People who have lost hand movement after a stroke or an injury need to open and close the hand many times a day. A therapist can't be there each time. They need a pneumatic hand rehabilitation set for the home: a right and a left training glove, one controller that serves whichever glove is worn, a mirror glove by which the healthy hand leads the weak one, and a belt that carries the controller.

The gloves must curl all five digits and straighten them again, since a limp hand does neither. A carer must be able to leave any finger out of the exercise without tools. The wearer needs a stop that works even if the control electronics hang. Use is indoors, seated or walking about, and away from the mains.

We sell through pharmacies and home-care shops, and tender the set afresh every year. It is a cheap product beside clinic equipment, and cost decides between designs that meet the needs.

| Need | Target or limit |
|---|---|
| Volume | 30,000 sets a year |
| Load moved at the pad of each fingertip, closing and opening | 0.1 kg |
| Movement of each digit | from straight to at least 90° of total curl |
| Whole hand, one full stroke | 15 s at most |
| Hand relaxed after a stop or loss of power | 3 s at most |
| Training on one charge | 1.5 h |
| Charging | 5 V USB supply, 5 h at most |
| Glove on the hand | 200 g at most |
| Complete set | 900 g at most |
| Controller, without plugs | 125 x 80 x 50 mm at most |
| Hands to fit | fingers to 21 mm thick, little finger 19, thumb 24; wrists 165 to 200 mm round |

**Design reasoning**

**What a limp hand asks of the air**

The hard case is opening a hand, palm down, with 0.1 kg at the fingertip. On a long finger the pad lies about 99 mm from the first knuckle: 0.98 N x 99 mm = 0.097 N m. The glove's own finger brings this to an estimated 0.106 N m. Closing against the same load is easier, because pressure can go higher than suction.

**Where the pump sits, and how many hoses**

- *Pump on the hand.* Pump, cell and three valves weigh 62 + 47 + 37 = 146 g. With some 170 g of glove that makes 316 g, against a limit of 200 g. They go into the controller.
- *A hose and powered valves for each finger.* A 1.2 m hose of 4 x 6.5 mm weighs about 28 g. Four more on each of two gloves add some 225 g and break the 900 g limit.
- *Chosen:* one hose to a manifold at the cuff, and a quarter-turn hand valve for each finger. Shutting a valve leaves that finger out, and needs no power. It also vents the finger, through a 0.8 mm hole in the plug and one in the barrel: behind a two-port valve the finger would keep its air after a stop, until somebody turned the valve.

**Bellows on the back, pushed and pulled**

A bellows lies along the back of each digit, clipped to a cloth strip that can't stretch with it. Pressure lengthens the bellows, so the finger curls. Venting alone would not open the hand: the wall's spring gives at most 0.02 N m. The pump therefore also sucks.

The bellows is 19.5 mm over its crests and 12.5 mm at its roots, with a 0.5 mm wall. Its effective diameter is 15.5 mm, or 189 mm², and its axis stands 14 mm above the cloth. Middle and ring finger are about 24 mm apart, so their crests clear by more than 4 mm.

- Closing at 80 kPa: 189 x 0.080 x 14 = 0.21 N m.
- Opening at 50 kPa of suction: 189 x 0.050 x 14 = 0.132 N m, less the wall's spring.

| Digit | Payload needs, opening | Left at full opening | Curl from straight |
|---|---|---|---|
| Index, middle, ring | 0.097 N m | 0.112 N m | 16° back to 127° |
| Little | 0.069 N m | 0.116 N m | 18° back to 108° |
| Thumb | 0.092 N m | 0.117 N m | 18° back to 114° |

The wearer's joints are the bearings. There is no motor or reducer at a knuckle.

**Holding 19 N on cloth**

At the pump's stall pressure of 100 kPa a bellows pushes on its ends with 189 x 0.1 = 19 N. A root collar and a tip anchor take this with a rib in a moulded groove. Plain clips between them hold the bellows down. Each snaps into a base that is sewn on before the bellows goes in. Gluing would make a leaking bellows cost a glove; clips let it be changed.

Each digit has a knit sleeve and a deeper fingertip cap, with the creases between them open. Their girths between seams, strip included, are 68, 62 and 78 mm, for fingers of 21.6, 19.7 and 24.8 mm.

**Reversing one pump**

A diaphragm pump gives 2.5 l/min, from -58 to +100 kPa. One three-port valve sits on its outlet and one on its inlet. The first alone closes the hand, and the second alone opens it. With both off the hand holds for some seconds only, since the bleed stays open. This filtered 0.2 mm bleed lets the pump's duty set the pressure, up to about 83 kPa, without a sensor.

A vent valve is shut only while it has current. The power key works a latch of its own, which cuts pump and valves whatever the controller chip does.

**Packing the controller**

The pump in its foam, a valve and the cell lie side by side: 27.4 + 15 + 18.6 = 61 mm, inside a case 70 mm wide. The board lies over them, and an unbroken face covers the touch keys. The case is 110 x 70 x 45 mm.

**Pieces, materials and processes**

| Family | Material | Process, and what it asks |
|---|---|---|
| Clips, collars, anchors, bases, air socket, hose plug, buckle | acetal | injection moulding; 56 clips and 76 bases a set repay multi-cavity tools; snaps need a tough, springy plastic |
| Tub, front frame, manifold, distributor | ABS | injection moulding; draft, even walls, slides for side openings |
| Panels, strips, sleeves, pouch | fabric | die cutting; flat blanks |
| Fingertip caps | fabric | shaped over a last |
| Face panel | acrylic | laser cut, key rings engraved |
| Face film | PET | die cut, adhesive on both sides |
| Board | FR4 | two layers |
| Touch springs | spring steel | coiled, nickel plated for solder |
| Pump sleeve, pad, mounting tapes | foam | cut to length or die cut |

Bought: TPE bellows rated at 1.5 bar, pump, valves, three-port stopcocks, tubes, 3,000 mAh cell, display, connectors, knit glove and finger bend switch.

**Hoses and wires**

Glove tubes are pushed over barbs, and the manifold's halves clamp the hose and the thumb's tube behind theirs. The hose ends in a quarter-turn plug with an O-ring. Tubes in the controller have free bends of 11 mm radius, which take up the pump's shaking. Each wire has a loop, so that it can be plugged in while the front lies beside the tub. The cell's plug and fuse are rated at 3 A, for a peak of 2.3 A on a low cell.

**Assembly and service**

1. Sew bases to the open strips, then sleeves and caps, then strips to the panel, and the bases that stand on the panel last.
2. Snap in the bellows, root first.
3. Weld the distributor, push on the tubes and close the manifold round them.
4. Lay the cell in the tub, then the joined air parts.
5. Screw the board to the front frame, plug in the leads, close the case with four screws and stick on the face.

The case screws are reached from the back, so the face stays on when the cell is changed.

**Check against the brief**

| Target | Verdict |
|---|---|
| 30,000 a year, low cost | processes suit the volume; not costed |
| 0.1 kg, closing | met: 0.19 N m left at full curl, against 0.126 N m for load, glove and a limp long finger, palm up |
| 0.1 kg, opening | to be tested for load and glove alone, since 0.112 against 0.106 N m leaves only 6 %; **missed** palm down with a limp long finger, which itself asks about 0.02 N m more. The bellows must be 2 mm wider: 241 x 0.050 x 14 = 0.168 N m, less 0.02 for the wall, leaves 0.148 against 0.126; this costs a quarter more air, clips and bases to suit, and a push of 241 x 0.1 = 24 N on the cloth instead of 19. Its crests would reach 10.75 mm from the axis, and the tops of the bases lie 10.1 mm from it, so lower bases or a higher axis have to be worked out. Whether the sleeve's seam still passes the wider bases is to be tried |
| Straight to 90° | met by each digit whose way is free; the least is 108°, on the little finger. **Missed** by thumb and index moved together: they meet in a pinch at about a quarter of the way from rest to a fist, so for a full curl of the index the thumb must first be held open. Its valve vents and can't do this, so a strap with hook tape must, from the thumb's sleeve to the back panel; how it passes the thumb's bellows has to be worked out, and tried on hands |
| Stroke in 15 s | to be tested; about 270 cm³ of free air at 42 cm³/s is 6.4 s, and about 340 cm³ with the wider bellows is 8.1 s, both before back pressure |
| Relaxed in 3 s | to be tested; some 160 cm³, or 200 with the wider bellows, leaves through a 1.2 mm orifice, in about a second. A finger whose hand valve is shut has already lost its air: a long one's 35 cm³ would take 35/160 x (1.2 / 0.8)² = 0.5 s through one 0.8 mm hole, and takes some 0.7 s through the two in a row |
| 1.5 h | to be tested at full force: 3.0 Ah / 1.8 A = 1.67 h, only a tenth to spare; longer at lower levels. A 2.4 Ah cell of the same size would last 1.3 h |
| USB, 5 h | 3.0 Ah / 0.8 A = 3.8 h, plus the slow end of the charge; to be tested. At 0.6 A it would be 5 h before the slow end |
| Glove 200 g | estimated at 170 g; to be weighed |
| Set 900 g | budget 750 g, about 780 g with both hoses at full length; to be weighed |
| Controller size | met: 110 x 70 x 45 mm |
| Fingers | to be tested on hands; the girths suit, but the knit must stretch where the strip stays flat |
| Wrists | to be tested; the strap laps 40 mm on a cuff of about 190 mm |
| Healthy hand leads | to be tested; one bend switch on the mirror glove's middle finger gives the lead. It lies on the back of a right hand, but on the palm side of a left one; if it doesn't switch there, the set needs a left mirror glove too |

Trade-offs I accept:

- The set moves a limp or mildly stiff hand, not a strongly spastic one.
- There is no pressure sensor or relief valve. With the bleed blocked the pump stalls at 100 kPa, two thirds of the bellows' rating.
- One finger alone would move in about 2 s at full pump, so the pump must be pulsed.
- The belt's pouch leaves the keys free but covers the display.

To the buyer: the model that follows doesn't yet have the wider bellows with its clips and bases, or the thumb's strap. Both hold up release for sale.

design.py (build123d, millimetres) builds the pieces and their assembly, and ends with product, the parts list, where each made piece names the folder of its shop programs. Its other words: bodies: what moves as one, the first standing still; joins: how the copies of a body hold; joints: a tree, each at 0 in the pose drawn; cables: drawn only; order: each copy with the way it comes from, and how far; show: about six seconds of the product at work; stands: false if it is held, hung or bolted down; beside: lies by the product; slings: cloth or cord fast to two bodies; bends: pressed aside as the other moves; limbs: a latch, tab or flap that bends as part of its piece; yearly: how many are made in a year; spec: the ratings, loads, sizes and flows of such a product; drives: what moves each axis; tools: tool points with their payload. Part 1 of 3:

FILE: design.py
"""ML-115A pneumatic hand rehabilitation set: right and left training glove, controller, mirror glove and belt."""
import math
from collections import defaultdict
from functools import cache

from build123d import *


DRAFT = 1
STANDING = (Align.CENTER, Align.CENTER, Align.MIN)
LYING, UPENDED, BACKWARD = Rot(-90, 0, 0), Rot(180, 0, 0), Rot(0, 0, 180)
SCREW_D, SCREW_HOLE, PILOT, HEAD_D, HEAD_H = 2.2, 2.6, 1.7, 4.2, 1.8  # thread-forming pan heads, ST 2.2

# ---- Digits. A station's frame stands on the bellows' axis, in the middle of a clip: X across, Y to the fingertip, Z out of the hand's back.
CREST_D, LAND_D, FOLDS, CREST_W, ROOT_W = 19.5, 12.5, 4, 0.9, 0.3
BELLOWS_WALL, GROOVE_D, GROOVE_W = 0.5, 9.5, 2.4  # in a TPE of 80 Shore A; each end land has a groove for its anchor
CLIP_W, AXIS_HEIGHT, CLIP_SPAN, CLIP_TOP, COLLAR_D = 7.5, 14, 17.2, 9, 15
NIP, LEG_T, CATCH, CATCH_ROOM = 0.8, 1.3, 0.6, 0.2  # what a clip's throat closes on each side of the bellows; its legs, their barbs, and how far these pass the deck of the base
CLIP_BASE, BASE_R, DECK_T, SEWING_WEB = (16, 12, 3.9), 2.5, 2, (7.4, 2)  # narrow, so that the needle of the sleeve's seam passes 3 from it; deck and web bear the bellows' thrust at its two ends
LEG_PLAY, LEG_SLOT_R = (0.15, 0.2), 0.3  # behind a leg that gives way, and at each of its edges; the corners of its slot
STITCH_HOLE, STITCH_PITCH = 1.5, (4, 3.8)
NIPPLE_D, NIPPLE_L, NIPPLE_BORE, BARB = 4.4, 6, 2.5, 1.16  # for tube of 4 x 6.5; a barb is so many times its shank
TUBE_D, TUBE_BORE = 6.5, 4
CLOTH_T, THIN_T, LINING_T, HOOK_T = 2, 1.5, 1, 1
CLOTH_MID, STRIP_LAP = AXIS_HEIGHT + CLOTH_T / 2, CLIP_BASE[1] / 2
# Size: clip to clip, bend at rest, and the stretches of folds on the hand and on each phalanx (- straight, ~ over a knuckle)
SIZES = {"long": (24.5, 18.5, ("--", "~-", "~", "~-")), "short": (22.5, 14, ("--", "~", "~", "~-")), "thumb": (22.5, 12, ("-", "~-", "~", "~-"))}
PARTINGS = {"long": (0, 0, -3, 0), "short": (0, -2.5, 3.5, 7.6), "thumb": (0, 0, -3, 3.5)}  # where the bellows passes from link to link, from the middle of a clip
# Cut of a digit's strip, sleeve and cap: size, width at the root and further on, length past the tip anchor, and the girth between its seams (a finger of 21.5, 19.5 and 25)
CUTS = {"index": ("long", 28, 28, 14, 68), "long": ("long", 23, 25, 15, 68), "short": ("short", 22, 25, 15, 62), "thumb": ("thumb", 24, 34, 13, 78)}
SLEEVE_T, ALLOWANCE, SEAM_INSET, SEAM_PITCH = 1, 6, 1.5, 4  # stretch knit; its allowance lies flat under the strip, and a zigzag goes through both and over their edge
SLEEVE_PAST = 8  # sleeve and cap pass their clips by so much, and leave the crease between them open
RANGES = {"long": (-24, 24), "short": (-20, 22), "thumb": (-18, 26)}  # of one knuckle, from its rest: a digit goes over 16 degrees back from straight, and over 105 forward
KNUCKLES, THUMB_KNUCKLES = ("MCP", "PIP", "DIP"), ("CMC", "MCP", "IP")  # a digit bends all along its length
# Digit: cut, facet of the back panel, seat on it (across, along, heading). The thumb opposes the index.
# The limp back of the glove is drawn as flats, on which the fingers fan out so that each curls past its neighbours
DIGITS = {
    "thumb": ("thumb", 0, (24.5, -21.5, -3.5)),
    "index": ("index", 2, (13.5, -4.5, 13.5)),
    "middle": ("long", 3, (10, 3, 3.5)),
    "ring": ("long", 3, (34, -5.5, 4.5)),
    "little": ("short", 3, (59, -6.5, 5)),
}

# ---- Right glove, about the middle of its cuff's edge: X to the little finger, Y to the palm, Z to the fingertips. The left one is its mirror image.
SIDES = {"right": 1, "left": -1}
WRIST = Pos(103, 38, 198) * Rot(0, 0, 2)
THUMB_FACET = Pos(-58, 8, 41) * Rot(90, 0, 19) * Rot(0, -60, 0) * Rot(5, 0, 0)
FACET_STEPS = ((37, 1, 25), (17, 10, 55), (27, 17, 3), (79, 33, 78))  # width, fan and fold to the next facet
FOLD_RADII = (8, 6, 6, 16, 6)
THUMB_EDGE_FOLD, OUTER_EDGE_W = 80, 17  # where the panel wraps the edges of the hand
SEAM_Z, WING_Z, CUFF_TOP = 86, 62, 30
LINING_Z = 69  # the knuckle panel runs on under the back panel to here
CUFF_EDGE = (-6, -6, -5, -3, -1, 0, 0)  # its height at each fold, from the thumb's edge round to the other
STRAP_W, STRAP_END, STRAP_TOP = 22, (-33.5, 39), (-45.5, 105)  # the hand strap's middle: x and z at its end and over the thumb's web
STRAP_TURN = (-37, 90)  # and where it turns into the palm
PALM_SIDE, WRIST_SIDE = Plane((-22, -3, 0), z_dir=(-0.38, 0.92, 0)), Plane((0, 24, 0), z_dir=(0.05, 1, -0.12))  # where the straps cross the open palm
FLAP_END, WRIST_TAIL, WRIST_PATCH = 19, -21, (25, 36)  # the panel's flap and the wrist strap lap under the wrist: x of their ends, and the hook patch
STRAP_CORNERS = (8, 0)
PATCH = (16, 28, 8)  # the hand strap's hook patch: width, length, distance from the strap's end
THREAD_D, STITCH_INSET, ORANGE_THREAD, BLACK_THREAD = 0.6, 1.1, "#c8561e fabric", "#34343a fabric"
BOX = ((-1, -1), (1, -1), (1, 1), (-1, 1), (-1, -1))  # the corners of a box stitch

# Hand valve: X across, Y along the tube, Z along the plug
BARREL_D, BARREL_BELOW, BARREL_ABOVE, STEM_D = 8, 4.5, 7.5, 5
HUB_D, HANDLE_L, HANDLE_W, HANDLE_TOP = 10.5, 27.5, 4.4, 13
VALVE_REACH = BARREL_D / 2 + 0.5 + NIPPLE_L
VALVE_VENT_D = 0.8  # a hole in the barrel and one in the plug; shut, they join the finger to the room. They open before the way to the hose is shut, so that no air is held in between
# Place, lean, roll, tilt. No tube bends tighter than three diameters, and neighbouring handles pass over one another.
VALVES = {"thumb": ((-34, -18.5, -6), 19, -71, -13), "index": ((-6, -36.5, 19), 11, 25, -10), "middle": ((13.5, -31, 18.5), 6, 26, -10),
          "ring": ((28.5, -18.5, 20.5), -3, 29, -9), "little": ((49.5, -11.5, 22.5), -15, 33, -1)}

# Manifold: X across, Y to the fingers, Z outward from the plane of its tubes
MANIFOLD = Pos(22, -24.5, -18.5) * Rot(0, 0, 26) * Rot(80, 0, 2)
MANIFOLD_W, MANIFOLD_H, MANIFOLD_R, COVER_H = 57, 34, 15, 9
BASE_H, MANIFOLD_WALL = 5.5, 1.6
OUTLET_PITCH, INLET_X = 15, 4.2
GALLERY_W, GALLERY_H, GALLERY_Y, GALLERY_DEPTH, GALLERY_WALL = 50.5, 8, -3, 6, 1.3
LID_Z = MANIFOLD_WALL - BASE_H
DIRECTOR_H, DIRECTOR_ANGLE = 0.4, 60  # the ridge on the distributor's lid that melts in the ultrasonic weld
MANIFOLD_SCREWS, MANIFOLD_SEAT = ((-15, -11), (15, -11)), -2.5
HOSE_CLAMP_D = 6.3  # cover and base squeeze the hose's wall by a fifth, behind its barb
THUMB_LOOP = ((24, 42), (), 20)
HOSE_L, HOSE_BEND, COIL_PITCH, FERRULE = 1200, 30, 8, (7.3, HOSE_CLAMP_D, 5)  # the ferrule is crimped over the plug's barb
# A hose's slack lies on the table: the run from each end to its first corner; the coil's middle, width, depth and count of corners; the corners that follow
HOSES = {"right": ((70, 45), (110, 139, 110, 197, 6), ((25, 125, 165),)), "left": ((70, 40), (-70, 94, -116, 152, 10), ())}
SPARE_PLUG = Pos(-56, 88, 6.5) * Rot(0, 0, -15)
OUTLETS = [(k - 1.5) * OUTLET_PITCH for k in range(4)]

# ---- Controller: X to the right, Y up, Z from its back to its face
CASE_W, CASE_H, CASE_D, CASE_R, SEAM = 70, 110, 45, 13.5, 38
CASE = Pos(41.7, 14, CASE_H / 2) * Rot(0, 0, 23) * Rot(90, 0, 0) * Pos(0, 0, -CASE_D)
WALL, CASE_DRAFT, BACK_R, TONGUE = 2.2, 0.7, 3.5, (1, 1.5)
FACE_T, FACE_RIM, FRONT_T = 1, 2.3, 1.8
FILM_T, FILM_INSET, WINDOW = 0.2, 0.2, (20, 17, 1.5)  # the black adhesive film under the face seals every opening of the frame, and laps the display
FACE_SEAT = CASE_D - FACE_T - FILM_T
FACE = (CASE_W - 2 * FACE_RIM - 0.2, CASE_H - 2 * FACE_RIM - 0.2, CASE_R - FACE_RIM - 0.1)
KEYS_Y, KEY_D, KEY_RING_W, ENGRAVED = (1, -17, -35), 14, 0.75, 0.3
DIGITS_Y, DIGIT_PITCH, DIGIT_W, DIGIT_H, SEGMENT_W, DIGIT_SLANT = 23, 9.4, 6, 12.6, 1.2, 8
VENT_D, VENT_AT, VENT_PITCH, VENT_COUNT = 1.3, (13.5, 13), (2.6, 3.8), (8, 4)
CASE_SCREWS, WELL_D, WELL_DEPTH, BOSS_D, PILOT_DEPTH = [(x, y) for x in (-25, 25) for y in (-45, 45)], 4.8, 28, 4.6, 8.5
BOARD_T, BOARD_TOP, BOARD_W, BOARD_Y, BOARD_TONGUE, BOARD_R = 1.6, 36, 58, (-41.5, 41.5), (42, 52), 1
BOARD_SCREWS = [(x, y) for x in (-25, 25) for y in (-37, 37)]
BOARD_Z = BOARD_TOP - BOARD_T
FACE_ROOM, DISPLAY_GAP = FACE_SEAT - BOARD_TOP, 0.4  # from the board to the face film; the tallest display stays clear of the film
DISPLAY, MASK_T = (22, 19, FACE_ROOM - DISPLAY_GAP), 0.2  # it is sold with a mask film on its reflector, and shines through the mask's bars
DISPLAY_PIN, PIN_HOLE, PIN_PITCH, PIN_ROWS = (0.5, 2.2), 0.8, 2.54, 15.24  # its pins are so short that they end in their solder, clear of the pump's tubes behind the board
DISPLAY_PINS = [((k - 2) * PIN_PITCH * row, -row * PIN_ROWS / 2) for row in (1, -1) for k in range(5)]
SPRING_D, SPRING_WIRE, SPRING_FREE = 10, 0.4, 10.5
USB_X, USB, JACK_X, JACK = 15.5, (8.9, 7.3, 3.3), -15, (6.4, 14.5, 5)  # USB type C receptacle; 3.5 mm jack
MOUTH_Y, JACK_PEGS = BOARD_TONGUE[1] + 0.4, (3.5, 10.5)
SOCKET_X, SOCKETS_Y = 18, {"vent valve": 6, "valve B": -2, "valve A": -10, "pump": -18, "cell": -26}
CONNECTORS = {"Lead": ("PH", 2, 2, 2, (5.9, 4.5)), "Cell": ("EH", 3, 3, 2.5, (10, 3.8))}  # JST series, amperes, pins, pitch, and the header's length and width
BUZZER_AT, SOUND_HOLE_D, SOUND_RINGS = (17, 34.5), 1.5, ((0, 1), (2.7, 6))  # radius and count of the holes behind the buzzer
AIR_Z = 23  # of the air socket
PUMP_AT, PUMP_D, PUMP_HEAD, MOTOR_D, MOTOR_L, FOAM_T = (-18.2, 15, 17), 27, 23, 24.4, 31, 1.5
PUMP_PORTS, PUMP_PLAY = (-6, 6), 0.8  # its pressure and suction nozzle; the gap to the stop at each of its ends
CRADLES_Y, RIB_T = (-34, -16), 1.2
CELL_AT, CELL_D, CELL_L, CELL_RIBS_Y, TAPE_T = (23, -40, 12.4), 18.6, 68, (-33, 20), 1.2  # IEC 18650 in its sleeve
CELL_KEEPER = (2.4, 6)  # two blades of the front frame reach past the board and keep the cell in its saddles
SOLENOID, SOLENOID_HEAD, NOZZLE_D, NOZZLE_L, NOZZLE_BORE = (12, 15, 18), 7, 3.3, 5, 2  # nozzles for tube of 3 x 5
VENT_SOLENOID, POCKET_TOP, VALVE_TAPE = (10, 8, 16), 5.5, (8, 15)  # each valve lies on foam tape in a low pocket
SOLENOIDS = {"valve A": (4.5, -26, 1, SOLENOID), "valve B": (4.5, 19.5, -1, SOLENOID), "vent valve": (-10.5, 34.5, -1, VENT_SOLENOID)}  # x, y, the way it faces, its frame
CROSS, CROSS_HUB, BLEED_D, FILTER = Pos(0, 7.5, 17) * Rot(-120, 75, -25), 2.4, 0.2, (4.4, 2)  # it hangs free in its four tubes
INNER_TUBE, INNER_BEND = (5, 3, NOZZLE_L), 11
# Every tube in the controller has a free bend, which takes up the scatter of the bought parts and the pump's shaking: the run from each nozzle to its first corner, and the corner between
INNER_TUBES = {"Pressure": ((24.5, 12), (-7, 26, 30)), "Suction": ((16.5, 7.5), (13.5, 57.5, 43)), "Valve A": ((2, 3), (3, -10.5, 9.5)),
               "Valve B": ((3.5, 19), (14, -24.5, -4)), "Vent": ((3, 7), (-9, 22.5, 7)), "Socket": ((3.5, 5), (-1, 24.5, 24.5))}
PORT_X, PORT_D, PORT_BORE, PORT_DEPTH, PORT_WALL = 6.4, 10.6, 8, 7, 1.5  # the bore squeezes the O-ring by 15 %
PORT_PLATE = (17, 2 * (BOARD_Z - 0.3 - AIR_Z))  # the air socket is trapped by this plate, between the tub's ribs and the board
LUGS, LUG_ROOM = (3.5, 1.6, 12.4), (13.2, 2)  # bayonet: width, thickness and span of the plug's lugs; diameter and depth of the room in which they turn
DETENT, DETENT_R, DETENT_ANGLE, DETENT_ROOT = 0.3, 0.6, 21.5, 2.5
KEYHOLE_D = 9.2  # the O-ring, 8.6 across, passes the keyhole untouched
PLUG_GRIP, PLUG_WINGS, PLUG_COLLAR, O_RING = (7.6, 10), (16, 2.4), 13, (4.5, 2)
PLUG_NOSE, O_RING_Y, PLUG_NECK = 0.5 - PORT_DEPTH, -PORT_DEPTH / 2, LUG_ROOM[1] + WALL + 0.6
PORT = Pos(PORT_X, CASE_H / 2 + 0.15 - PLUG_NECK, AIR_Z)  # the mouth of the air socket
PAD, TAPE = (9, 9, 5.5), (10, 40)  # the board squeezes the pad by 29 %
PUMP_SLEEVE = (MOTOR_D + 2 * FOAM_T, MOTOR_D - 1, 26)  # squeezed by a quarter
LEAD_D, JACK_GRIP, LEAD_PLUG_TOP, TERMINALS = 1.2, 17, 8, (-8, 8)

# ---- Mirror glove and belt
MIRROR_GLOVE = Pos(-178, 100, 0)
PALM = ((0, 0, 33, 21), (20, 0, 33, 21), (40, 0, 34, 21), (62, -1, 39, 21), (85, -1, 43, 20), (108, -1, 44, 17), (126, -2, 42, 13), (138, -3, 36, 8))  # height, middle, half width, half depth
KNIT_FINGERS = (((-32, 112), -5, 76, 10), ((-12, 114), -10, 80, 10), ((7, 112), -20, 73, 9.8), ((22, 104), -30, 59, 9), ((-23, 62), 20, 88, 11))  # root, lean, length, radius
KNIT_T, SENSOR, SENSOR_ALONG, KEEPER_W, KEEPERS = 1, (8, 4.5, 38), 48, 8, (-13, 13)
SENSOR_COIL = ((-185, 20), 44, 10)  # the slack of its cable, 1.2 m in all, lies on the table: middle, inner radius, quarter turns
BELT = Pos(-112, 185, 0)
BELT_H, BELT_T, BELT_HALF, BELT_R, BELT_END, WEBBING_W = 100, 3, 155, 38, 92, 50
BELT_DEPTH, BELT_TAIL_X = 95, -90  # drawn to its smallest waist, 750; the strap's tail lets it out to 1,050
POUCH_X, POUCH_H, POUCH_HOLES, BUCKLE_X, BUCKLE, BUCKLE_BAR = -66, 94, (13, [BELT_T + CASE_H / 2 + y for y in KEYS_Y]), 72, (19, 64, 4), 5.5
BELT_CORNERS, POUCH_R = (10, 12), 10
BELT_PATCH = (WEBBING_W, 100)  # hook patch on the tail
POUCH = (CASE_W + 4, CASE_D + 2)
LAP = (BELT_T + THIN_T) / 2  # from the belt's middle to that of webbing on it
WEBBING_Z = ((BELT_H - WEBBING_W) / 2, (BELT_H + WEBBING_W) / 2)


def ring(place, d):
    """A circle square to the Y of a frame."""
    return Face(Wire.make_circle(d / 2, Plane(place * Rot(-90, 0, 0))))


def along(pitch, bend, run):
    """The frame on a stretch's axis at that run from its first clip: straight in the clips, an arc between them."""
    if not bend:
        return Pos(0, run, 0)
    arc = pitch - CLIP_W
    before, turned, r = min(run, CLIP_W / 2), min(max(run - CLIP_W / 2, 0), arc), arc / math.radians(bend)
    return Pos(0, before, -r) * Rot(-bend * turned / arc, 0, 0) * Pos(0, run - before - turned, r)


def point(place, x=0, y=0, z=0):
    return (place * Pos(x, y, z)).position


def way(place, x=0, y=0, z=0):
    return point(place, x, y, z) - place.position


def flip(v, side):
    return Vector(side * v.X, v.Y, v.Z)


def sided(place, side):
    """Where a symmetric piece stands in the glove of that side."""
    return Location(Plane(flip(place.position, side), flip(way(place, x=side), side), flip(way(place, z=1), side)))


# ---------------------------------------------------------------- Bellows and clips
def clip_places(size, stretches):
    """The stations along a row of stretches, seen from the first."""
    (pitch, bend, _), places = SIZES[size], [Pos()]
    for stretch in stretches:
        places.append(places[-1] * along(pitch, bend * (stretch == "~"), pitch))
    return places


def on_axis(size, stretches, run):
    """The frame on the bellows' axis at that run from the first station of a row of stretches."""
    pitch, bend, _ = SIZES[size]
    k = min(max(int(run // pitch), 0), len(stretches) - 1)
    return clip_places(size, stretches)[k] * along(pitch, bend * (stretches[k] == "~"), run - k * pitch)


def bellows_profile(size, link):
    """(run, radius) along the outside of the bellows over one link of the digit; the first and the last end in a groove and a knob."""
    pitch, _, links = SIZES[size]
    fold, length, land = (pitch - CLIP_W - 0.4) / FOLDS, len(links[link]) * pitch, LAND_D / 2
    roots = [(k + 0.5) * pitch + (n - FOLDS / 2) * fold for k in range(len(links[link]) + 1) for n in range(FOLDS)]
    one_fold = ((ROOT_W / 2, land), ((fold - CREST_W) / 2, CREST_D / 2), ((fold + CREST_W) / 2, CREST_D / 2), (fold - ROOT_W / 2, land))
    groove = [(-GROOVE_W / 2 - 0.3, land), (-GROOVE_W / 2, GROOVE_D / 2), (GROOVE_W / 2, GROOVE_D / 2), (GROOVE_W / 2 + 0.3, land)]
    start = [(-CLIP_W / 2, NIPPLE_D / 2), (0.5 - CLIP_W / 2, land), *groove] if link == 0 else [(PARTINGS[size][link], land)]
    end = [*groove, (CLIP_W / 2 - 0.3, land), (CLIP_W / 2 + 0.8, land / 2)] if link == len(links) - 1 else [(PARTINGS[size][link + 1], land)]
    folds = [(root + run, r) for root in roots for run, r in one_fold if start[-1][0] < root + fold / 2 < length + end[0][0]]
    return start + folds + [(length + run, r) for run, r in end]


def inside(profile, closed):
    """The profile one wall further in; a closed one ends in a flat."""
    points = [Vector(*p) for p in profile + [(profile[-1][0], 0)] * closed]
    normals = [(b - a).normalized().cross(Vector(0, 0, 1)) for a, b in zip(points, points[1:])]
    moved = [p + (n + m) * (BELLOWS_WALL / (1 + n.dot(m))) for p, n, m in zip(points, normals[:1] + normals, normals + normals[-1:])]
    return [(p.X, p.Y) for p in moved[:len(profile)]]


@cache
def make_bellows(size, link):
    """A digit's bellows is blown in one piece, with its neck and its closed tip; it is drawn in four parts, one to a link"""
    links, profile = SIZES[size][2], bellows_profile(size, link)
    with BuildPart() as bellows:
        for rows, mode in ((profile, Mode.ADD), (inside(profile, link == len(links) - 1), Mode.SUBTRACT)):
            loft([ring(on_axis(size, "".join(links[link:]), run), 2 * r) for run, r in rows], ruled=True, mode=mode)
        if link == 0:
            add(BACKWARD * Pos(0, CLIP_W / 2, 0) * nipple())
            add(lying(0, 0, NIPPLE_BORE, -CLIP_W / 2 - NIPPLE_L, 0), mode=Mode.SUBTRACT)
    return bellows.part


def horseshoe(top, crown):
    """It snaps over a land of the bellows, and its barbed legs snap into the clip base. top: its height; crown: corners of its side, from above."""
    deck, foot, inner = CLIP_BASE[2] - AXIS_HEIGHT, 0.2 - AXIS_HEIGHT, LAND_D / 2 - NIP
    outer, catch = inner + LEG_T, deck - DECK_T - CATCH_ROOM
    half = [*crown, (CLIP_SPAN / 2, deck), (outer, deck), (outer, catch), (outer + CATCH, catch), (outer + CATCH, catch - 0.3), (outer - 0.3, foot), (inner + 0.3, foot), (inner, foot + 1), (inner, 0)]
    other = [(-x, z) for x, z in reversed(half)]
    with BuildSketch(Plane.XZ) as outline:
        with BuildLine():
            Polyline(*half, *other)
            ThreePointArc(other[-1], (0, top), half[0])
        make_face()
        Circle(LAND_D / 2, mode=Mode.SUBTRACT)
    return outline.sketch


def anchor_rib():
    """It lies in the groove of an end land, and takes the bellows' push and pull."""
    throat = GROOVE_D / 2 - NIP
    with BuildSketch(Plane.XZ) as rib:
        Circle(LAND_D / 2 + 0.4)
        Circle(GROOVE_D / 2, mode=Mode.SUBTRACT)
        Polygon((-throat, 0), (-throat, -2.6), (-LAND_D / 2, -3.6), (0, -LAND_D), (LAND_D / 2, -3.6), (throat, -2.6), (throat, 0), align=None, mode=Mode.SUBTRACT)
    return rib.sketch


@cache
def make_clip():
    with BuildPart() as clip:
        extrude(horseshoe(CLIP_TOP, ((6.4, 6.3), (CLIP_SPAN / 2, 2.3))), CLIP_W / 2, both=True, taper=DRAFT)
    return clip.part


@cache
def make_root_collar():
    with BuildPart() as collar:
        extrude(horseshoe(COLLAR_D / 2, ((7.3, 1.7), (CLIP_SPAN / 2, -7))), CLIP_W / 2, both=True, taper=DRAFT)
        extrude(anchor_rib(), GROOVE_W / 2 - 0.05, both=True)
    return collar.part


@cache
def make_tip_anchor():
    clip = make_clip()
    with BuildPart() as anchor:
        add(clip)
        extrude(anchor_rib(), GROOVE_W / 2 - 0.05, both=True)
    return anchor.part


def leg_rooms(reach, z0, z1):
    """On both sides of a clip base, from where a leg gives way to so far beyond it."""
    near, far = LAND_D / 2 - NIP - CATCH - LEG_PLAY[0], LAND_D / 2 - NIP + LEG_T + reach
    return [slab(far - near, CLIP_W + 2 * LEG_PLAY[1], LEG_SLOT_R, z0, z1, at=(side * (near + far) / 2, 0)) for side in (-1, 1)]


def barb_pockets():
    return leg_rooms(CATCH + 1.2, -0.1, CLIP_BASE[2] - DECK_T)


@cache
def make_clip_base():
    """It is sewn on through its web while nothing stands over it."""
    (w, length, h), (web_w, web_t) = CLIP_BASE, SEWING_WEB
    with BuildPart() as base:
        add(slab(w, length, BASE_R, 0, h))
        add([slab(web_w, length + 2, 0.5, h + 1, web_t), *barb_pockets(), *leg_rooms(0.05, h, h - DECK_T)], mode=Mode.SUBTRACT)
        with GridLocations(*STITCH_PITCH, 2, 3):
            Cylinder(STITCH_HOLE / 2, h, align=STANDING, mode=Mode.SUBTRACT)
    return base.part


def taper(y0, y1, d, angle=DRAFT):
    """A round along Y, d across at y0, that narrows toward y1."""
    with BuildPart() as plug:
        loft([ring(Pos(0, y0, 0), d), ring(Pos(0, y1, 0), d - 2 * abs(y1 - y0) * math.tan(math.radians(angle)))])
    return plug.part


def nipple(d=NIPPLE_D, length=NIPPLE_L, sunk=0.5):
    """A barbed nipple along Y; its shank runs on below its root."""
    with BuildPart() as barb:
        with BuildSketch(Plane.XY):
            Polygon((0, -sunk), (d / 2, -sunk), (d / 2, length / 2), (BARB * d / 2, length / 2), (d / 2 - 0.2, length), (0, length), align=None)
        revolve(axis=Axis.Y)
    return barb.part


# ---------------------------------------------------------------- Cloth
def drape(rows):
    """Flats and folds of a cloth. rows: lines (a, b, radius) across its middle surface; it folds about those with a radius, the others only shape its edges."""
    flats, folds, low, high = [], [], [rows[0][0]], [rows[0][1]]
    for before, (a, b, radius), after in zip(rows, rows[1:], rows[2:]):
        if not radius:
            low, high = low + [a], high + [b]
            continue
        line = (b - a).normalized()
        back, on = (((p + q) / 2 - a - line * ((p + q) / 2 - a).dot(line)).normalized() for p, q, _ in (before, after))
        angle = 180 - back.get_angle(on)
        reach, centre = radius * math.tan(math.radians(angle / 2)), a + (back + on).normalized() * (radius / math.cos(math.radians(angle / 2)))
        flats.append(low + [a + back * reach, b + back * reach] + high[::-1])
        folds.append((a + back * reach, b + back * reach, Axis(centre, on.cross(back)), angle, radius))
        low, high = [a + on * reach], [b + on * reach]
    return flats + [low + list(rows[-1][:2]) + high[::-1]], folds


def cloth(rows, t, corners=(0, 0), holes=()):
    """A panel that is cut flat, as it lies when sewn. corners: the radii at its first and last end; holes: (place, d), Z square to the cloth."""
    flats, folds = drape(rows)
    with BuildPart() as panel:
        for outline in flats:
            face = Face(Wire.make_polygon(outline))
            for row, radius in zip((rows[0], rows[-1]), corners):
                if radius and (ends := [v for v in face.vertices() if min((Vector(v) - p).length for p in row[:2]) < 1e-4]):
                    face = face.fillet_2d(radius, ends)
            extrude(face, t / 2, both=True)
        for a, b, axis, angle, radius in folds:
            out = (a - axis.position).normalized() * (t / 2)
            revolve(Face(Wire.make_polygon([a - out, a + out, b + out, b - out])), axis, angle)
        for place, d in holes:
            with Locations(place):
                Cylinder(d / 2, 2 * t, mode=Mode.SUBTRACT)
    return panel.part


def mirrored(rows, side):
    return [(flip(a, side), flip(b, side), r) for a, b, r in rows]


def across(place, y, width, radius=0, depth=CLOTH_MID):
    return point(place, -width / 2, y, -depth), point(place, width / 2, y, -depth), radius


def strip_stretches(cut):
    """The stretches that a digit's strip spans; the thumb's begins beyond its ball."""
    return "".join(SIZES[CUTS[cut][0]][2][2 if cut == "thumb" else 1:])


def knuckle_radius(size, depth):
    """Of the cloth at that depth under the bellows' axis, over a knuckle at rest."""
    pitch, bend, _ = SIZES[size]
    return (pitch - CLIP_W) / math.radians(bend) - depth


def strip_rows(cut):
    """A digit's back, in one piece from its root to the fingertip. It widens before the first knuckle, and has its full width where the sleeve begins."""
    (size, root, width, past, _), stretches = CUTS[cut], strip_stretches(cut)
    places, radius = clip_places(size, stretches), knuckle_radius(size, CLOTH_MID)
    apex = CLIP_W / 2 + radius * math.tan(math.radians(SIZES[size][1] / 2))
    folds = [across(place, apex, width, radius) for place, stretch in zip(places, stretches) if stretch == "~"]
    return [across(Pos(), -STRIP_LAP, root), *folds, across(places[-1], past, width)]


def strip_corners(cut):
    return 0, CUTS[cut][2] / 2 - 0.5


def thumb_base_rows():
    """Over the ball of the thumb. It comes out from under the back panel, carries one clip base, and runs in under the thumb's strip."""
    places, width, fold = clip_places("thumb", SIZES["thumb"][2][1]), CUTS["thumb"][1], 2 * LINING_T
    top, under, clear = AXIS_HEIGHT + LINING_T / 2, AXIS_HEIGHT + CLOTH_T + LINING_T / 2, STRIP_LAP + 1
    rows = ((0, -clear - 3, 0, under), (0, clear, fold, under), (1, -clear, fold, top), (1, clear, fold, top), (2, -clear, fold, under), (2, STRIP_LAP, 0, under))
    return [across(places[k], y, width, radius, depth) for k, y, radius, depth in rows]


@cache
def make_strip(cut):
    return cloth(strip_rows(cut), CLOTH_T, strip_corners(cut))


@cache
def make_thumb_base_strip():
    return cloth(thumb_base_rows(), LINING_T)


UNDERSIDE = Pos(0, 0, -AXIS_HEIGHT - CLOTH_T) * Rot(0, 180, 0)  # from a station to the strip's underside, Z to the palm


def sleeve_length(cut):
    """It lies under all clips of the first phalanx."""
    return SIZES[CUTS[cut][0]][0] * strip_stretches(cut)[:2].count("-") + 2 * SLEEVE_PAST


def sleeve_pocket(cut):
    """Half width and depth inside the empty sleeve or cap, whose fullness stands up between its allowances. A finger spreads it out to the seams"""
    *_, width, _, girth = CUTS[cut]
    half, seam = width / 2 - ALLOWANCE, width / 2 - SEAM_INSET
    return half, round((girth - 4 * seam + (4 - math.pi) * (half + SLEEVE_T / 2)) / 2, 1)


def sleeve_rows(cut):
    """Allowance, wall, floor, wall, allowance; Y runs along the finger from the first clip."""
    (half, depth), rim, t = sleeve_pocket(cut), CUTS[cut][2] / 2, SLEEVE_T
    side = [(rim, t / 2, 0), (half + t / 2, t / 2, 1.5 * t), (half + t / 2, depth + t / 2, half - t / 2)]
    return [(Vector(x, -SLEEVE_PAST, z), Vector(x, sleeve_length(cut) - SLEEVE_PAST, z), r) for x, z, r in side + [(-x, z, r) for x, z, r in side[::-1]]]


@cache
def make_sleeve(cut):
    return cloth(sleeve_rows(cut), SLEEVE_T)


def ridge(half, depth, rim, low, high):
    """Half of a section across the digit: a round-topped ridge on a rim, with the cloth's fold at its foot."""
    fold = 1.5 * SLEEVE_T - high
    with BuildSketch(Plane.XZ) as section:
        with BuildLine():
            Polyline((0, depth), (0, low), (rim, low), (rim, high), (half + fold, high))
            RadiusArc((half + fold, high), (half, high + fold), fold)
            Line((half, high + fold), (half, depth - half))
            RadiusArc((half, depth - half), (0, depth), -half)
        make_face()
    return section.sketch


def fingertip_form(cut, side, end, run_out=0):
    """The half section "side", mirrored and led back under the last two clips; "end" is turned round the fingertip. run_out: how far it passes the mouth."""
    size, _, width, past, _ = CUTS[cut]
    centre, whole = Pos(0, past - width / 2, 0), side + mirror(side, Plane.YZ)
    with BuildPart() as form:
        extrude(centre * whole, centre.position.Y + SIZES[size][0] + SLEEVE_PAST + run_out, (0, -1, 0))
        revolve(centre * end, Axis(centre.position, (0, 0, 1)), 180)
    return form.part


@cache
def make_fingertip_cap(cut):
    """It takes the last phalanx, and is so much deeper than it travels along the finger in a stroke that no tip drops out."""
    (half, depth), rim = sleeve_pocket(cut), CUTS[cut][2] / 2
    section = ridge(half + SLEEVE_T, depth + SLEEVE_T, rim, 0, SLEEVE_T) - ridge(half, depth, rim, -1, 0)
    return fingertip_form(cut, section, section)


FACETS = [THUMB_FACET]  # outer faces of the back panel: thumb, web, index, the other three fingers, edge of the hand; Y runs along each one's first fold
for width, fan, fold in FACET_STEPS:
    FACETS.append(FACETS[-1] * Pos(width, 0, 0) * Rot(0, 0, -fan) * Rot(0, fold, 0))
THUMB_EDGE = THUMB_FACET * Rot(0, -THUMB_EDGE_FOLD, 0)


def stations(digit):
    cut, facet, (x, y, heading) = DIGITS[digit]
    size, root = CUTS[cut][0], FACETS[facet] * Pos(x, y, AXIS_HEIGHT) * Rot(0, 0, -heading)
    return [root * place for place in clip_places(size, "".join(SIZES[size][2]))]


def layer(facet, lift=-CLOTH_T / 2):
    return Plane(facet).offset(lift)


def crease(one, other, low, high, radius):
    """The row where two planes meet, between two heights."""
    line = one.intersect(other)
    return *(line.position + line.direction * ((z - line.position.Z) / line.direction.Z) for z in (low, high)), radius


def edge(plane, x, low, high):
    """The row at x on a facet, between two heights."""
    return crease(plane, Plane(plane.from_local_coords((x, 0, 0)), z_dir=plane.x_dir), low, high, 0)


def on_facet(plane, x, z):
    """The point of a plane that lies at x and z."""
    n, p = plane.z_dir, plane.origin
    return Vector(x, p.Y - (n.X * (x - p.X) + n.Z * (z - p.Z)) / n.Y, z)


def up_to(row, place):
    """The row, ended where a digit's first strip leaves the panel at that station."""
    (low, high, radius), ahead = row, way(place, y=1)
    return low, low + (high - low) * ((point(place, y=STRIP_LAP) - low).dot(ahead) / (high - low).dot(ahead)), radius


def under_wrist(lift, x, low, high):
    plane = WRIST_SIDE.offset(lift)
    return on_facet(plane, x, low), on_facet(plane, x, high), 0


def back_panel_rows():
    """From the flap under the wrist, round the thumb's edge and across the back of the hand."""
    rim, thumb, web, index, back, wing = planes = [layer(f) for f in (THUMB_EDGE, *FACETS)]
    folds = [crease(*fold) for fold in zip(planes, planes[1:], CUFF_EDGE[1:], (*[SEAM_Z] * 4, WING_Z), FOLD_RADII)]
    flap = [under_wrist(-CLOTH_T / 2, FLAP_END, CUFF_EDGE[0], CUFF_TOP), crease(WRIST_SIDE.offset(-CLOTH_T / 2), rim, CUFF_EDGE[0], CUFF_TOP, 8)]
    seam_end = across(stations("little")[2], 0, CUTS["short"][1])[1]
    shoulder = (on_facet(back, folds[4][0].X - 8, CUFF_EDGE[-2]), on_facet(back, seam_end.X, SEAM_Z), 0)
    seat = across(stations("middle")[1], STRIP_LAP + 1, CLIP_BASE[0] + 1)[:2]  # the edge rises under the middle finger's second clip base
    peak = [(folds[3][0] + (shoulder[0] - folds[3][0]) * share, high, 0) for share, high in zip((0.2, 0.4, 0.5), (*seat, on_facet(back, seat[1].X + 3, SEAM_Z)))]
    return [*flap, *(up_to(row, stations("thumb")[1]) for row in folds[:2]), edge(web, 2, CUFF_EDGE[2], SEAM_Z), *folds[2:4], *peak, shoulder, folds[4], edge(wing, OUTER_EDGE_W, CUFF_EDGE[-1], WING_Z - 4)]


def knuckle_panel_rows():
    """It laps under the back panel and under the root of each finger's strip, so that no edge lies in a finger's way into its sleeve."""
    lift = -CLOTH_T - LINING_T / 2
    index, back = layer(FACETS[2], lift), layer(FACETS[3], lift)
    fold = up_to(crease(index, back, LINING_Z, SEAM_Z, FOLD_RADII[3] - (CLOTH_T + LINING_T) / 2), stations("index")[2])
    corners = [p for digit in list(DIGITS)[1:] for p in across(stations(digit)[2], STRIP_LAP, CUTS[DIGITS[digit][0]][1], 0, AXIS_HEIGHT - lift)[:2]]
    first, last = edge(index, FOLD_RADII[2], LINING_Z, SEAM_Z)[0], on_facet(back, corners[-1].X - 4, LINING_Z)
    lows = [first, (first + fold[0]) / 2, *(fold[0] + (last - fold[0]) * k / 6 for k in range(1, 7))]
    rows = [(low, corner, 0) for low, corner in zip(lows, corners)]
    return [*rows[:2], fold, *rows[2:]]


def wrist_strap_rows():
    """It is sewn across the back of the cuff, goes round under the wrist, and closes on the panel's flap."""
    planes, lift = [layer(f, THIN_T / 2) for f in FACETS[1:]], HOOK_T + THIN_T / 2
    band = [crease(one, other, low + 2, CUFF_TOP, r + (CLOTH_T + THIN_T) / 2) for one, other, low, r in zip(planes, planes[1:], CUFF_EDGE[3:], FOLD_RADII[2:])]
    return [edge(planes[0], 1, CUFF_EDGE[2] + 2, CUFF_TOP), *band, crease(planes[-1], WRIST_SIDE.offset(lift), 0, CUFF_TOP, 9), under_wrist(lift, WRIST_TAIL, CUFF_EDGE[0] + 2, CUFF_TOP - 2)]


def wrist_patch():
    """The frame on the flap under the wrist strap's hook patch, Y along the strap."""
    middle = on_facet(WRIST_SIDE, (WRIST_TAIL + FLAP_END) / 2, (CUFF_EDGE[0] + CUFF_TOP) / 2 + 1)
    level = Vector(0, 0, 1).cross(WRIST_SIDE.z_dir)
    return Location(Plane(middle, level.cross(WRIST_SIDE.z_dir), WRIST_SIDE.z_dir))


def strap_end():
    """The frame on the hand strap's outer face at its free end, Y along it."""
    web = layer(FACETS[1], HOOK_T + THIN_T)
    start, top = on_facet(web, *STRAP_END), on_facet(web, *STRAP_TOP)
    return Location(Plane(start, (top - start).cross(web.z_dir), web.z_dir))


def hand_strap_rows():
    """From its hook patch over the thumb's web and across the palm to the edge of the hand, where it is sewn."""
    web, outer, half = layer(FACETS[1], HOOK_T + THIN_T / 2), layer(FACETS[-1], THIN_T / 2), STRAP_W / 2
    top, level, turn = on_facet(web, *STRAP_TOP), Vector(0, 0, 1).cross(web.z_dir).normalized(), on_facet(PALM_SIDE, *STRAP_TURN)
    palm, (x, z) = PALM_SIDE.z_dir.cross(level.cross(turn - top)).normalized(), STRAP_TURN
    rows = [across(strap_end(), 0, STRAP_W, 0, THIN_T / 2), (top - level * half, top + level * half, 6), (turn - palm * half, turn + palm * half, 4)]
    elbow = (on_facet(PALM_SIDE, x, z - 2.5 * half), on_facet(PALM_SIDE, x + 1.5 * half, z - half), 0)
    return rows + [elbow, crease(PALM_SIDE, outer, CUFF_TOP + 2, WING_Z - 4, 3), edge(outer, 7, CUFF_TOP + 2, WING_Z - 6)]


@cache
def make_hook_patch(width, length):
    return block(width, length, HOOK_T)


@cache
def make_back_panel(side):
    return cloth(mirrored(back_panel_rows(), side), CLOTH_T)


@cache
def make_knuckle_panel(side):
    return cloth(mirrored(knuckle_panel_rows(), side), LINING_T)


@cache
def make_wrist_strap(side):
    return cloth(mirrored(wrist_strap_rows(), side), THIN_T, STRAP_CORNERS[::-1])


@cache
def make_hand_strap(side):
    return cloth(mirrored(hand_strap_rows(), side), THIN_T, STRAP_CORNERS)


# ---------------------------------------------------------------- Hand valves, manifold and tubes
@cache
def make_valve_body():
    with BuildPart() as body:
        with Locations((0, 0, (BARREL_ABOVE - BARREL_BELOW) / 2)):
            Cylinder(BARREL_D / 2, BARREL_ABOVE + BARREL_BELOW)
        add([end * Pos(0, VALVE_REACH - NIPPLE_L, 0) * nipple(sunk=2) for end in (Pos(), BACKWARD)])
        Cylinder(NIPPLE_BORE / 2, 2 * VALVE_REACH, rotation=(90, 0, 0), mode=Mode.SUBTRACT)
        with Locations((0, 0, 1 - BARREL_BELOW)):
            Cylinder(STEM_D / 2 + 0.02, 20, align=STANDING, mode=Mode.SUBTRACT)
        Cylinder(VALVE_VENT_D / 2, BARREL_D, rotation=(0, -90, 0), align=STANDING, mode=Mode.SUBTRACT)
    return body.part


@cache
def make_valve_plug():
    with BuildPart() as plug:
        with BuildSketch(Plane.XY.offset(HANDLE_TOP)) as handle:
            RectangleRounded(HANDLE_W, HANDLE_L, 1.8)
            Circle(HUB_D / 2)
            fillet(handle.vertices().filter_by(lambda v: 1 < abs(v.Y) < HUB_D / 2), 4)
        extrude(amount=-3.5)
        fillet(plug.edges().group_by(Axis.Z)[-1], 0.6)
        with Locations((0, 0, BARREL_ABOVE)):
            Cylinder(BARREL_D / 2, 3, align=STANDING)
        with Locations((0, 0, 1.1 - BARREL_BELOW)):
            Cylinder(STEM_D / 2, BARREL_ABOVE + BARREL_BELOW, align=STANDING)
        Cylinder(NIPPLE_BORE / 2, BARREL_D, rotation=(90, 0, 0), mode=Mode.SUBTRACT)
        Cylinder(VALVE_VENT_D / 2, BARREL_D, rotation=(0, 90, 0), align=STANDING, mode=Mode.SUBTRACT)  # a quarter turn brings it to the finger's side
        with Locations((0, 0, BARREL_ABOVE + 1)):
            Cylinder(2.2, 10, align=STANDING, mode=Mode.SUBTRACT)
    return plug.part


def slab(w, h, r, z0, z1, draft=DRAFT, edge_r=0, at=(0, 0)):
    """A rounded block, w x h at z0, that narrows toward z1, where its edge is rounded."""
    with BuildPart() as block:
        with BuildSketch(Plane.XY.offset(z0)):
            with Locations(at):
                RectangleRounded(w, h, r)
        extrude(amount=z1 - z0, taper=draft) if z1 > z0 else extrude(amount=z0 - z1, dir=(0, 0, -1), taper=draft)
        if edge_r:
            fillet(block.edges().group_by(Axis.Z)[-1 if z1 > z0 else 0], edge_r)
    return block.part


def post(at, z0, z1, d, draft=0.5):
    """A round along Z, d across at z0, that narrows toward z1 (or widens, with a negative draft)."""
    with BuildPart() as pin:
        loft([Face(Wire.make_circle(r, Plane((*at, z)))) for z, r in ((z0, d / 2), (z1, d / 2 - abs(z1 - z0) * math.tan(math.radians(draft))))])
    return pin.part


def pilot(at, z0, z1):
    """A blind hole for a thread-forming screw, with its lead-in at z0."""
    return [post(at, z0, z1, PILOT + 0.1), post(at, z0, z0 + 0.8, SCREW_D + 0.2, 30)]


def manifold_shell(height, inset=0, past=0):
    return slab(MANIFOLD_W - 2 * inset, MANIFOLD_H - 2 * inset, MANIFOLD_R - inset, -math.copysign(past, height), height - math.copysign(inset, height), edge_r=2.2 - inset)


def tube_ways():
    """The openings for the tubes in the manifold's rim."""
    with BuildPart() as ways:
        for xs, w, sign in ((OUTLETS, TUBE_D + 1.6, 1), ([0], TUBE_D + 2 * INLET_X + 0.8, -1)):
            with BuildSketch(Plane.XZ.offset(-sign * (GALLERY_H / 2 + 1) - GALLERY_Y)):
                with Locations([(x, 0) for x in xs]):
                    SlotOverall(w, TUBE_D + 0.6)
            extrude(amount=-sign * MANIFOLD_H / 2)
    return ways.part


def hose_clamp(floor):
    """Half of the rib that holds the hose and the thumb's tube on their barbs."""
    with BuildPart() as clamp:
        add(slab(2 * INLET_X + HOSE_CLAMP_D + 2 * RIB_T, RIB_T, 0.3, floor, math.copysign(0.1, floor), 0.5, at=(0, GALLERY_Y - GALLERY_H / 2 - NIPPLE_L / 2 + RIB_T)))
        add([lying(x, 0, HOSE_CLAMP_D, -MANIFOLD_H, 0) for x in (-INLET_X, INLET_X)], mode=Mode.SUBTRACT)
    return clamp.part


def distributor_stops():
    """Ribs against the distributor's finger side and its two ends; the screw bosses stand against its fourth side."""
    side, end, wall = GALLERY_Y + GALLERY_H / 2 + 0.1, GALLERY_W / 2 + 0.1, MANIFOLD_W / 2 - MANIFOLD_WALL + 0.4
    ribs = [slab(RIB_T, 5, 0.3, LID_Z - 0.5, -0.2, 0.5, at=(x, side + 2.5)) for x in (-OUTLET_PITCH, 0, OUTLET_PITCH)]
    return ribs + [slab(wall - end, RIB_T, 0.3, LID_Z - 0.3, -0.2, 0.5, at=(way * (wall + end) / 2, GALLERY_Y + 1)) for way in (-1, 1)]


@cache
def make_manifold_cover():
    roof = COVER_H - MANIFOLD_WALL
    with BuildPart() as cover:
        add(manifold_shell(COVER_H))
        add([manifold_shell(COVER_H, MANIFOLD_WALL, 1), tube_ways()], mode=Mode.SUBTRACT)
        add([post(at, MANIFOLD_SEAT + 1.5, roof + 0.5, BOSS_D, -0.5) for at in MANIFOLD_SCREWS])
        add([p for at in MANIFOLD_SCREWS for p in pilot(at, MANIFOLD_SEAT + 1.5, roof - 0.5)], mode=Mode.SUBTRACT)
        add([slab(RIB_T, GALLERY_H - 1, 0.3, roof + 0.5, GALLERY_DEPTH / 2, at=(x, GALLERY_Y)) for x in (-OUTLET_PITCH, OUTLET_PITCH)])  # ribs that hold the distributor down
        add(hose_clamp(roof + 0.5))
    return cover.part


@cache
def make_manifold_base():
    with BuildPart() as base:
        add(manifold_shell(-BASE_H))
        add([manifold_shell(-BASE_H, MANIFOLD_WALL, 1), tube_ways()], mode=Mode.SUBTRACT)
        add([post(at, 0.5 - BASE_H, MANIFOLD_SEAT + 1.5, WELL_D + 2.6, DRAFT) for at in MANIFOLD_SCREWS])
        add([hose_clamp(LID_Z - 0.5), *distributor_stops()])
        add([p for at in MANIFOLD_SCREWS for p in (post(at, -BASE_H - 1, MANIFOLD_SEAT, WELL_D + 0.1), post(at, -BASE_H, 1, SCREW_HOLE, 0))], mode=Mode.SUBTRACT)
    return base.part


def gallery(inset, z0, z1, draft=0):
    return slab(GALLERY_W - 2 * inset, GALLERY_H - 2 * inset, 2 - inset, z0, z1, draft, at=(0, GALLERY_Y))


def nipples():
    """Frames at the roots of the distributor's nipples, Y outward: four fingers, then thumb and hose."""
    return [Pos(x, GALLERY_Y + GALLERY_H / 2, 0) for x in OUTLETS] + [Pos(x, GALLERY_Y - GALLERY_H / 2, 0) * Rot(0, 0, 180) for x in (-INLET_X, INLET_X)]


def gallery_room():
    return gallery(GALLERY_WALL, LID_Z, GALLERY_DEPTH / 2 - GALLERY_WALL, DRAFT)


def nipple_bores():
    return [at * taper(NIPPLE_L + 1, -GALLERY_H / 2, NIPPLE_BORE, 0.5) for at in nipples()]


@cache
def make_distributor():
    room, bores = gallery_room(), nipple_bores()
    with BuildPart() as distributor:
        add(gallery(0, LID_Z + GALLERY_WALL, GALLERY_DEPTH / 2))
        add([at * nipple() for at in nipples()])
        add([room, *bores], mode=Mode.SUBTRACT)
    return distributor.part

@cache
def make_distributor_lid():
    """As welded, with its ridge melted into the joint."""
    with BuildPart() as lid:
        add(gallery(0, LID_Z, LID_Z + GALLERY_WALL))
        add(gallery(GALLERY_WALL + 0.1, LID_Z + GALLERY_WALL, LID_Z + GALLERY_WALL + 0.8, 3))  # spigot that locates it
    return lid.part


def moulded_distributor_lid():
    """Before the weld it stands on its energy director, which runs all round the middle of the land."""
    lid, land, foot = make_distributor_lid(), LID_Z + GALLERY_WALL - DIRECTOR_H, DIRECTOR_H * math.tan(math.radians(DIRECTOR_ANGLE / 2))
    with BuildPart() as blank:
        with BuildSketch(Plane.XY.offset(land)) as line:
            with Locations((0, GALLERY_Y)):
                RectangleRounded(GALLERY_W - GALLERY_WALL, GALLERY_H - GALLERY_WALL, 2 - GALLERY_WALL / 2)
        ridge_at = Plane((0, GALLERY_Y + (GALLERY_H - GALLERY_WALL) / 2, land), (0, 1, 0), (1, 0, 0))
        sweep(ridge_at * Face(Wire.make_polygon([(-foot, 0), (foot, 0), (0, DIRECTOR_H)])), line.wire())
        add(Pos(0, 0, -DIRECTOR_H) * lid)
    return blank.part


def valve_place(digit):
    at, lean, roll, tilt = VALVES[digit]
    return Pos(at) * Rot(0, -lean, 0) * Rot(0, 0, roll) * Rot(90 - tilt, 0, 0)


def bent_line(points, radius):
    """Straights from point to point, and arcs of one radius between them."""
    with BuildLine() as path:
        start = points[0]
        for before, corner, after in zip(points, points[1:], points[2:]):
            back, on = (before - corner).normalized(), (after - corner).normalized()
            half = math.radians(back.get_angle(on) / 2)
            reach, sag = radius / math.tan(half), radius / math.sin(half) - radius
            Line(start, corner + back * reach)
            start = ThreePointArc(corner + back * reach, corner + (back + on).normalized() * sag, corner + on * reach) @ 1
        Line(start, points[-1])
    return path.line


def tube(start, end, route=None, side=1, size=(TUBE_D, TUBE_BORE, NIPPLE_L)):
    """A soft tube pushed over two nipples; start and end are the frames at their roots, Y outward. size: diameter, bore, and the nipples' length.
    route: for a long one, the run from each nipple to its first corner, the corners between, and the radius of its bends."""
    outer, bore, grip = size
    a, b, c, d = (flip(p, side) for p in (point(start, y=0.2), point(start, y=grip), point(end, y=grip), point(end, y=0.2)))
    out, back = (b - a).normalized(), (c - d).normalized()
    with BuildPart() as hose:
        with BuildLine() as path:
            if route:
                (first, last), corners, radius = route
                add(bent_line([a, b + out * first, *(flip(Vector(p), side) for p in corners), c + back * last, d], radius))
            else:
                Line(a, b)
                Bezier(b, b + out * 0.35 * (c - b).length, c + back * 0.35 * (c - b).length, c)
                Line(c, d)
        with BuildSketch(Plane(a, z_dir=out)):
            Circle(outer / 2)
            Circle(bore / 2, mode=Mode.SUBTRACT)
        sweep(path=path.wire())
    return hose.part


def valve_nipple(digit, upper):
    return valve_place(digit) * (Pos() if upper else BACKWARD) * Pos(0, VALVE_REACH - NIPPLE_L, 0)


@cache
def make_finger_tube(digit, side):
    return tube(valve_nipple(digit, True), stations(digit)[0] * BACKWARD * Pos(0, CLIP_W / 2, 0), side=side)


@cache
def make_feed_tube(digit, side):
    outlet = MANIFOLD * nipples()[list(DIGITS).index(digit) - 1 if digit != "thumb" else 4]
    return tube(outlet, valve_nipple(digit, False), THUMB_LOOP if digit == "thumb" else None, side)


def plug_barb(hand):
    return (CASE * PORT if hand == "right" else SPARE_PLUG) * Pos(0, PLUG_NECK + PLUG_GRIP[1], 0)


@cache
def make_glove_hose(hand):
    inlet, (runs, (x, y, w, d, count), rising) = sided(WRIST * MANIFOLD * nipples()[5], SIDES[hand]), HOSES[hand]
    turns = [(BOX[(k + 1) % 4], k * COIL_PITCH / 4) for k in range(count)]
    coil = [(x + sx * (w / 2 - math.copysign(inward, w)), y + sy * (d / 2 - inward), TUBE_D / 2) for (sx, sy), inward in turns]
    return tube(inlet, plug_barb(hand), (runs, (*coil, *rising), HOSE_BEND))


@cache
def make_ferrule():
    return pipe(*FERRULE)


@cache
def make_inner_cross():
    """Four nozzles round Z. On top a cup holds the sintered filter, drawn as its room, over the bleed."""
    with BuildPart() as cross:
        Box(*[2 * CROSS_HUB] * 3)
        add([place * nipple(NOZZLE_D, NOZZLE_L) for place in cross_nozzles()])
        with Locations((0, 0, CROSS_HUB)):
            Cylinder(FILTER[0] / 2, FILTER[1], align=STANDING)
            Cylinder(FILTER[0] / 2 - 0.6, FILTER[1], align=STANDING, mode=Mode.SUBTRACT)
        for turn, bore in (((0, 90, 0), NOZZLE_BORE), ((90, 0, 0), NOZZLE_BORE - 0.04)):
            Cylinder(bore / 2, 2 * (CROSS_HUB + NOZZLE_L), rotation=turn, mode=Mode.SUBTRACT)
        Cylinder(BLEED_D / 2, CROSS_HUB, align=STANDING, mode=Mode.SUBTRACT)
    return cross.part


def cross_nozzles():
    """To valve A, valve B, the air socket and the vent valve."""
    return [Rot(0, 0, -90 * k) * Pos(0, CROSS_HUB, 0) for k in range(4)]


def solenoid_place(name):
    x, y, facing, (height, _, _) = SOLENOIDS[name]
    return Location(Plane((x, y, WALL + TAPE_T + height / 2), (0, 0, 1), (0, facing, 0)))


def solenoid_seat(name):
    """The middle of its frame, on the tub's floor."""
    x, y, facing, size = SOLENOIDS[name]
    return x, y - facing * (size[2] + SOLENOID_HEAD * (size == SOLENOID)) / 2


GLOVE_PORT, PUMP_PORT = (turn * Pos(0, SOLENOID_HEAD / 2, 0) for turn in (Rot(90, 0, 0), Rot(0, 0, -90)))


@cache
def make_inner_tube(name):
    (to_a, to_b, to_socket, to_vent), (a, b, vent) = (CROSS * place for place in cross_nozzles()), map(solenoid_place, SOLENOIDS)
    outlet, inlet = (Pos(PUMP_AT) * Pos(x, 0, 0) for x in PUMP_PORTS)
    ends = {"Pressure": (outlet, a * PUMP_PORT), "Suction": (inlet, b * PUMP_PORT), "Valve A": (a * GLOVE_PORT, to_a), "Valve B": (b * GLOVE_PORT, to_b),
            "Vent": (vent * Rot(90, 0, 0), to_vent), "Socket": (to_socket, PORT * BACKWARD * Pos(0, PORT_DEPTH + PORT_WALL, 0))}
    runs, corner = INNER_TUBES[name]
    return tube(*ends[name], (runs, [corner], INNER_BEND), size=INNER_TUBE)


@cache
def make_screw(length):
    with BuildPart() as screw:
        with BuildSketch(Plane.XZ):
            Polygon((0, -length), (0.2, -length), (SCREW_D / 2, 1.8 - length), (SCREW_D / 2, 0), (HEAD_D / 2, 0), (HEAD_D / 2, 1.05), (1.4, HEAD_H), (0, HEAD_H), align=None)
        revolve(axis=Axis.Z)
        with Locations((0, 0, HEAD_H)):
            Box(2.2, 0.5, 2, mode=Mode.SUBTRACT)
            Box(0.5, 2.2, 2, mode=Mode.SUBTRACT)
    return screw.part


# ---------------------------------------------------------------- Controller
def case_form(inset, z0, z1, edge_r=0):
    return slab(CASE_W - 2 * inset, CASE_H - 2 * inset, CASE_R - inset, z0, z1, CASE_DRAFT, edge_r)


def rib(x0, x1, y0, y1, top):
    """A rib that stands on the tub's floor."""
    return slab(x1 - x0, y1 - y0, 0.4, WALL - 0.5, top, 0.5, at=((x0 + x1) / 2, (y0 + y1) / 2))


def lying(x, z, d, y0, y1):
    """A plain round along Y."""
    return Solid.make_cylinder(d / 2, y1 - y0, Plane((x, y0, z), z_dir=(0, 1, 0)))


def vent_pins():
    with BuildPart() as pins:
        with BuildSketch(Plane.YZ.offset(-CASE_W / 2 - 1)):
            with Locations(VENT_AT):
                with GridLocations(*VENT_PITCH, *VENT_COUNT):
                    Circle(VENT_D / 2)
        extrude(amount=WALL + 2)
    return pins.part


def port_pins():
    """The openings in the top: the hose plug's keyhole with its lead-in, and those for the jack and the USB plug."""
    with BuildPart() as pins:
        with BuildSketch(Plane.XZ.offset(-CASE_H / 2 - 1)):
            with Locations((PORT_X, AIR_Z)):
                Circle(KEYHOLE_D / 2)
                RectangleRounded(LUGS[2] + 0.8, LUGS[0] + 0.6, 0.4)
            with Locations((JACK_X, BOARD_Z - JACK[2] / 2)):
                Circle(JACK[0] / 2)
            with Locations((USB_X, BOARD_Z - USB[2] / 2)):
                SlotOverall(12.6, 6.8)
        extrude(amount=WALL + 2)
        add(Pos(PORT_X, 0, AIR_Z) * taper(CASE_H / 2 + 1, CASE_H / 2 - 1.5, KEYHOLE_D + 2.4, 30))
    return pins.part


def cradles():
    """Saddles and end stops for pump and cell; two cheeks part the cell from the valves."""
    t, wall, cell_side, (x, y, z) = RIB_T / 2 + 0.15, CASE_W / 2 - WALL + 0.3, CELL_AT[0] - CELL_D / 2 + 0.05, PUMP_AT
    head, tail = y + PUMP_PLAY, y - PUMP_HEAD - MOTOR_L - PUMP_PLAY
    with BuildPart() as ribs:
        add([rib(-wall, x + PUMP_SLEEVE[0] / 2 + 1, at - t, at + t, z - 4) for at in CRADLES_Y] + [rib(cell_side - 1, wall, at - t, at + t, CELL_AT[2] - 3.5) for at in CELL_RIBS_Y])
        add([lying(x, z, PUMP_SLEEVE[0], -CASE_H, CASE_H), lying(CELL_AT[0], CELL_AT[2], CELL_D, -CASE_H, CASE_H)], mode=Mode.SUBTRACT)
        add([rib(x - 4, x + 4, head, head + 2 * t, z - 7), rib(x + 4, x + 10, tail - 2 * t, tail, z - 3)])
        add(rib(CELL_AT[0] - 3, wall, CELL_AT[1] + CELL_L + 0.3, CELL_AT[1] + CELL_L + 0.3 + 2 * t, CELL_AT[2]))
        add([rib(cell_side - 2 * t, cell_side, at - 2, at + 2, CELL_AT[2] + 5) for at in CELL_RIBS_Y])
    return ribs.part


def valve_pockets():
    with BuildPart() as pockets:
        for name, (*_, (_, width, length)) in SOLENOIDS.items():
            add(slab(width + 2 * RIB_T + 0.6, length + 2 * RIB_T + 0.6, RIB_T, WALL - 0.5, POCKET_TOP, 0.5, at=solenoid_seat(name)))
            add(slab(width + 0.6, length + 0.6, 0.4, POCKET_TOP, WALL - 0.5, 0.5, at=solenoid_seat(name)), mode=Mode.SUBTRACT)
    return pockets.part


def port_pocket():
    """The air socket's plate stands on a ledge, between two cheeks that hook behind it."""
    (x, y, z), (w, h), t = PORT.position, PORT_PLATE, RIB_T + 0.5
    back, wall = y - PORT_WALL - 0.1, CASE_H / 2 - WALL + 0.3
    with BuildPart() as ribs:
        add(rib(x - t / 2, x + t / 2, back - t, wall, z - h / 2))
        for side in (-1, 1):
            hook, inner, outer = (x + side * reach for reach in (PORT_D / 2 + 0.3, w / 2 + 0.1, w / 2 + 0.1 + t))
            add([rib(*sorted((inner, outer)), back - t, wall, z + 3), rib(*sorted((hook, outer)), back - t, back, z + 3)])
    return ribs.part


def tub_room():
    return case_form(WALL, SEAM + TONGUE[1] + 1, WALL, BACK_R - WALL)
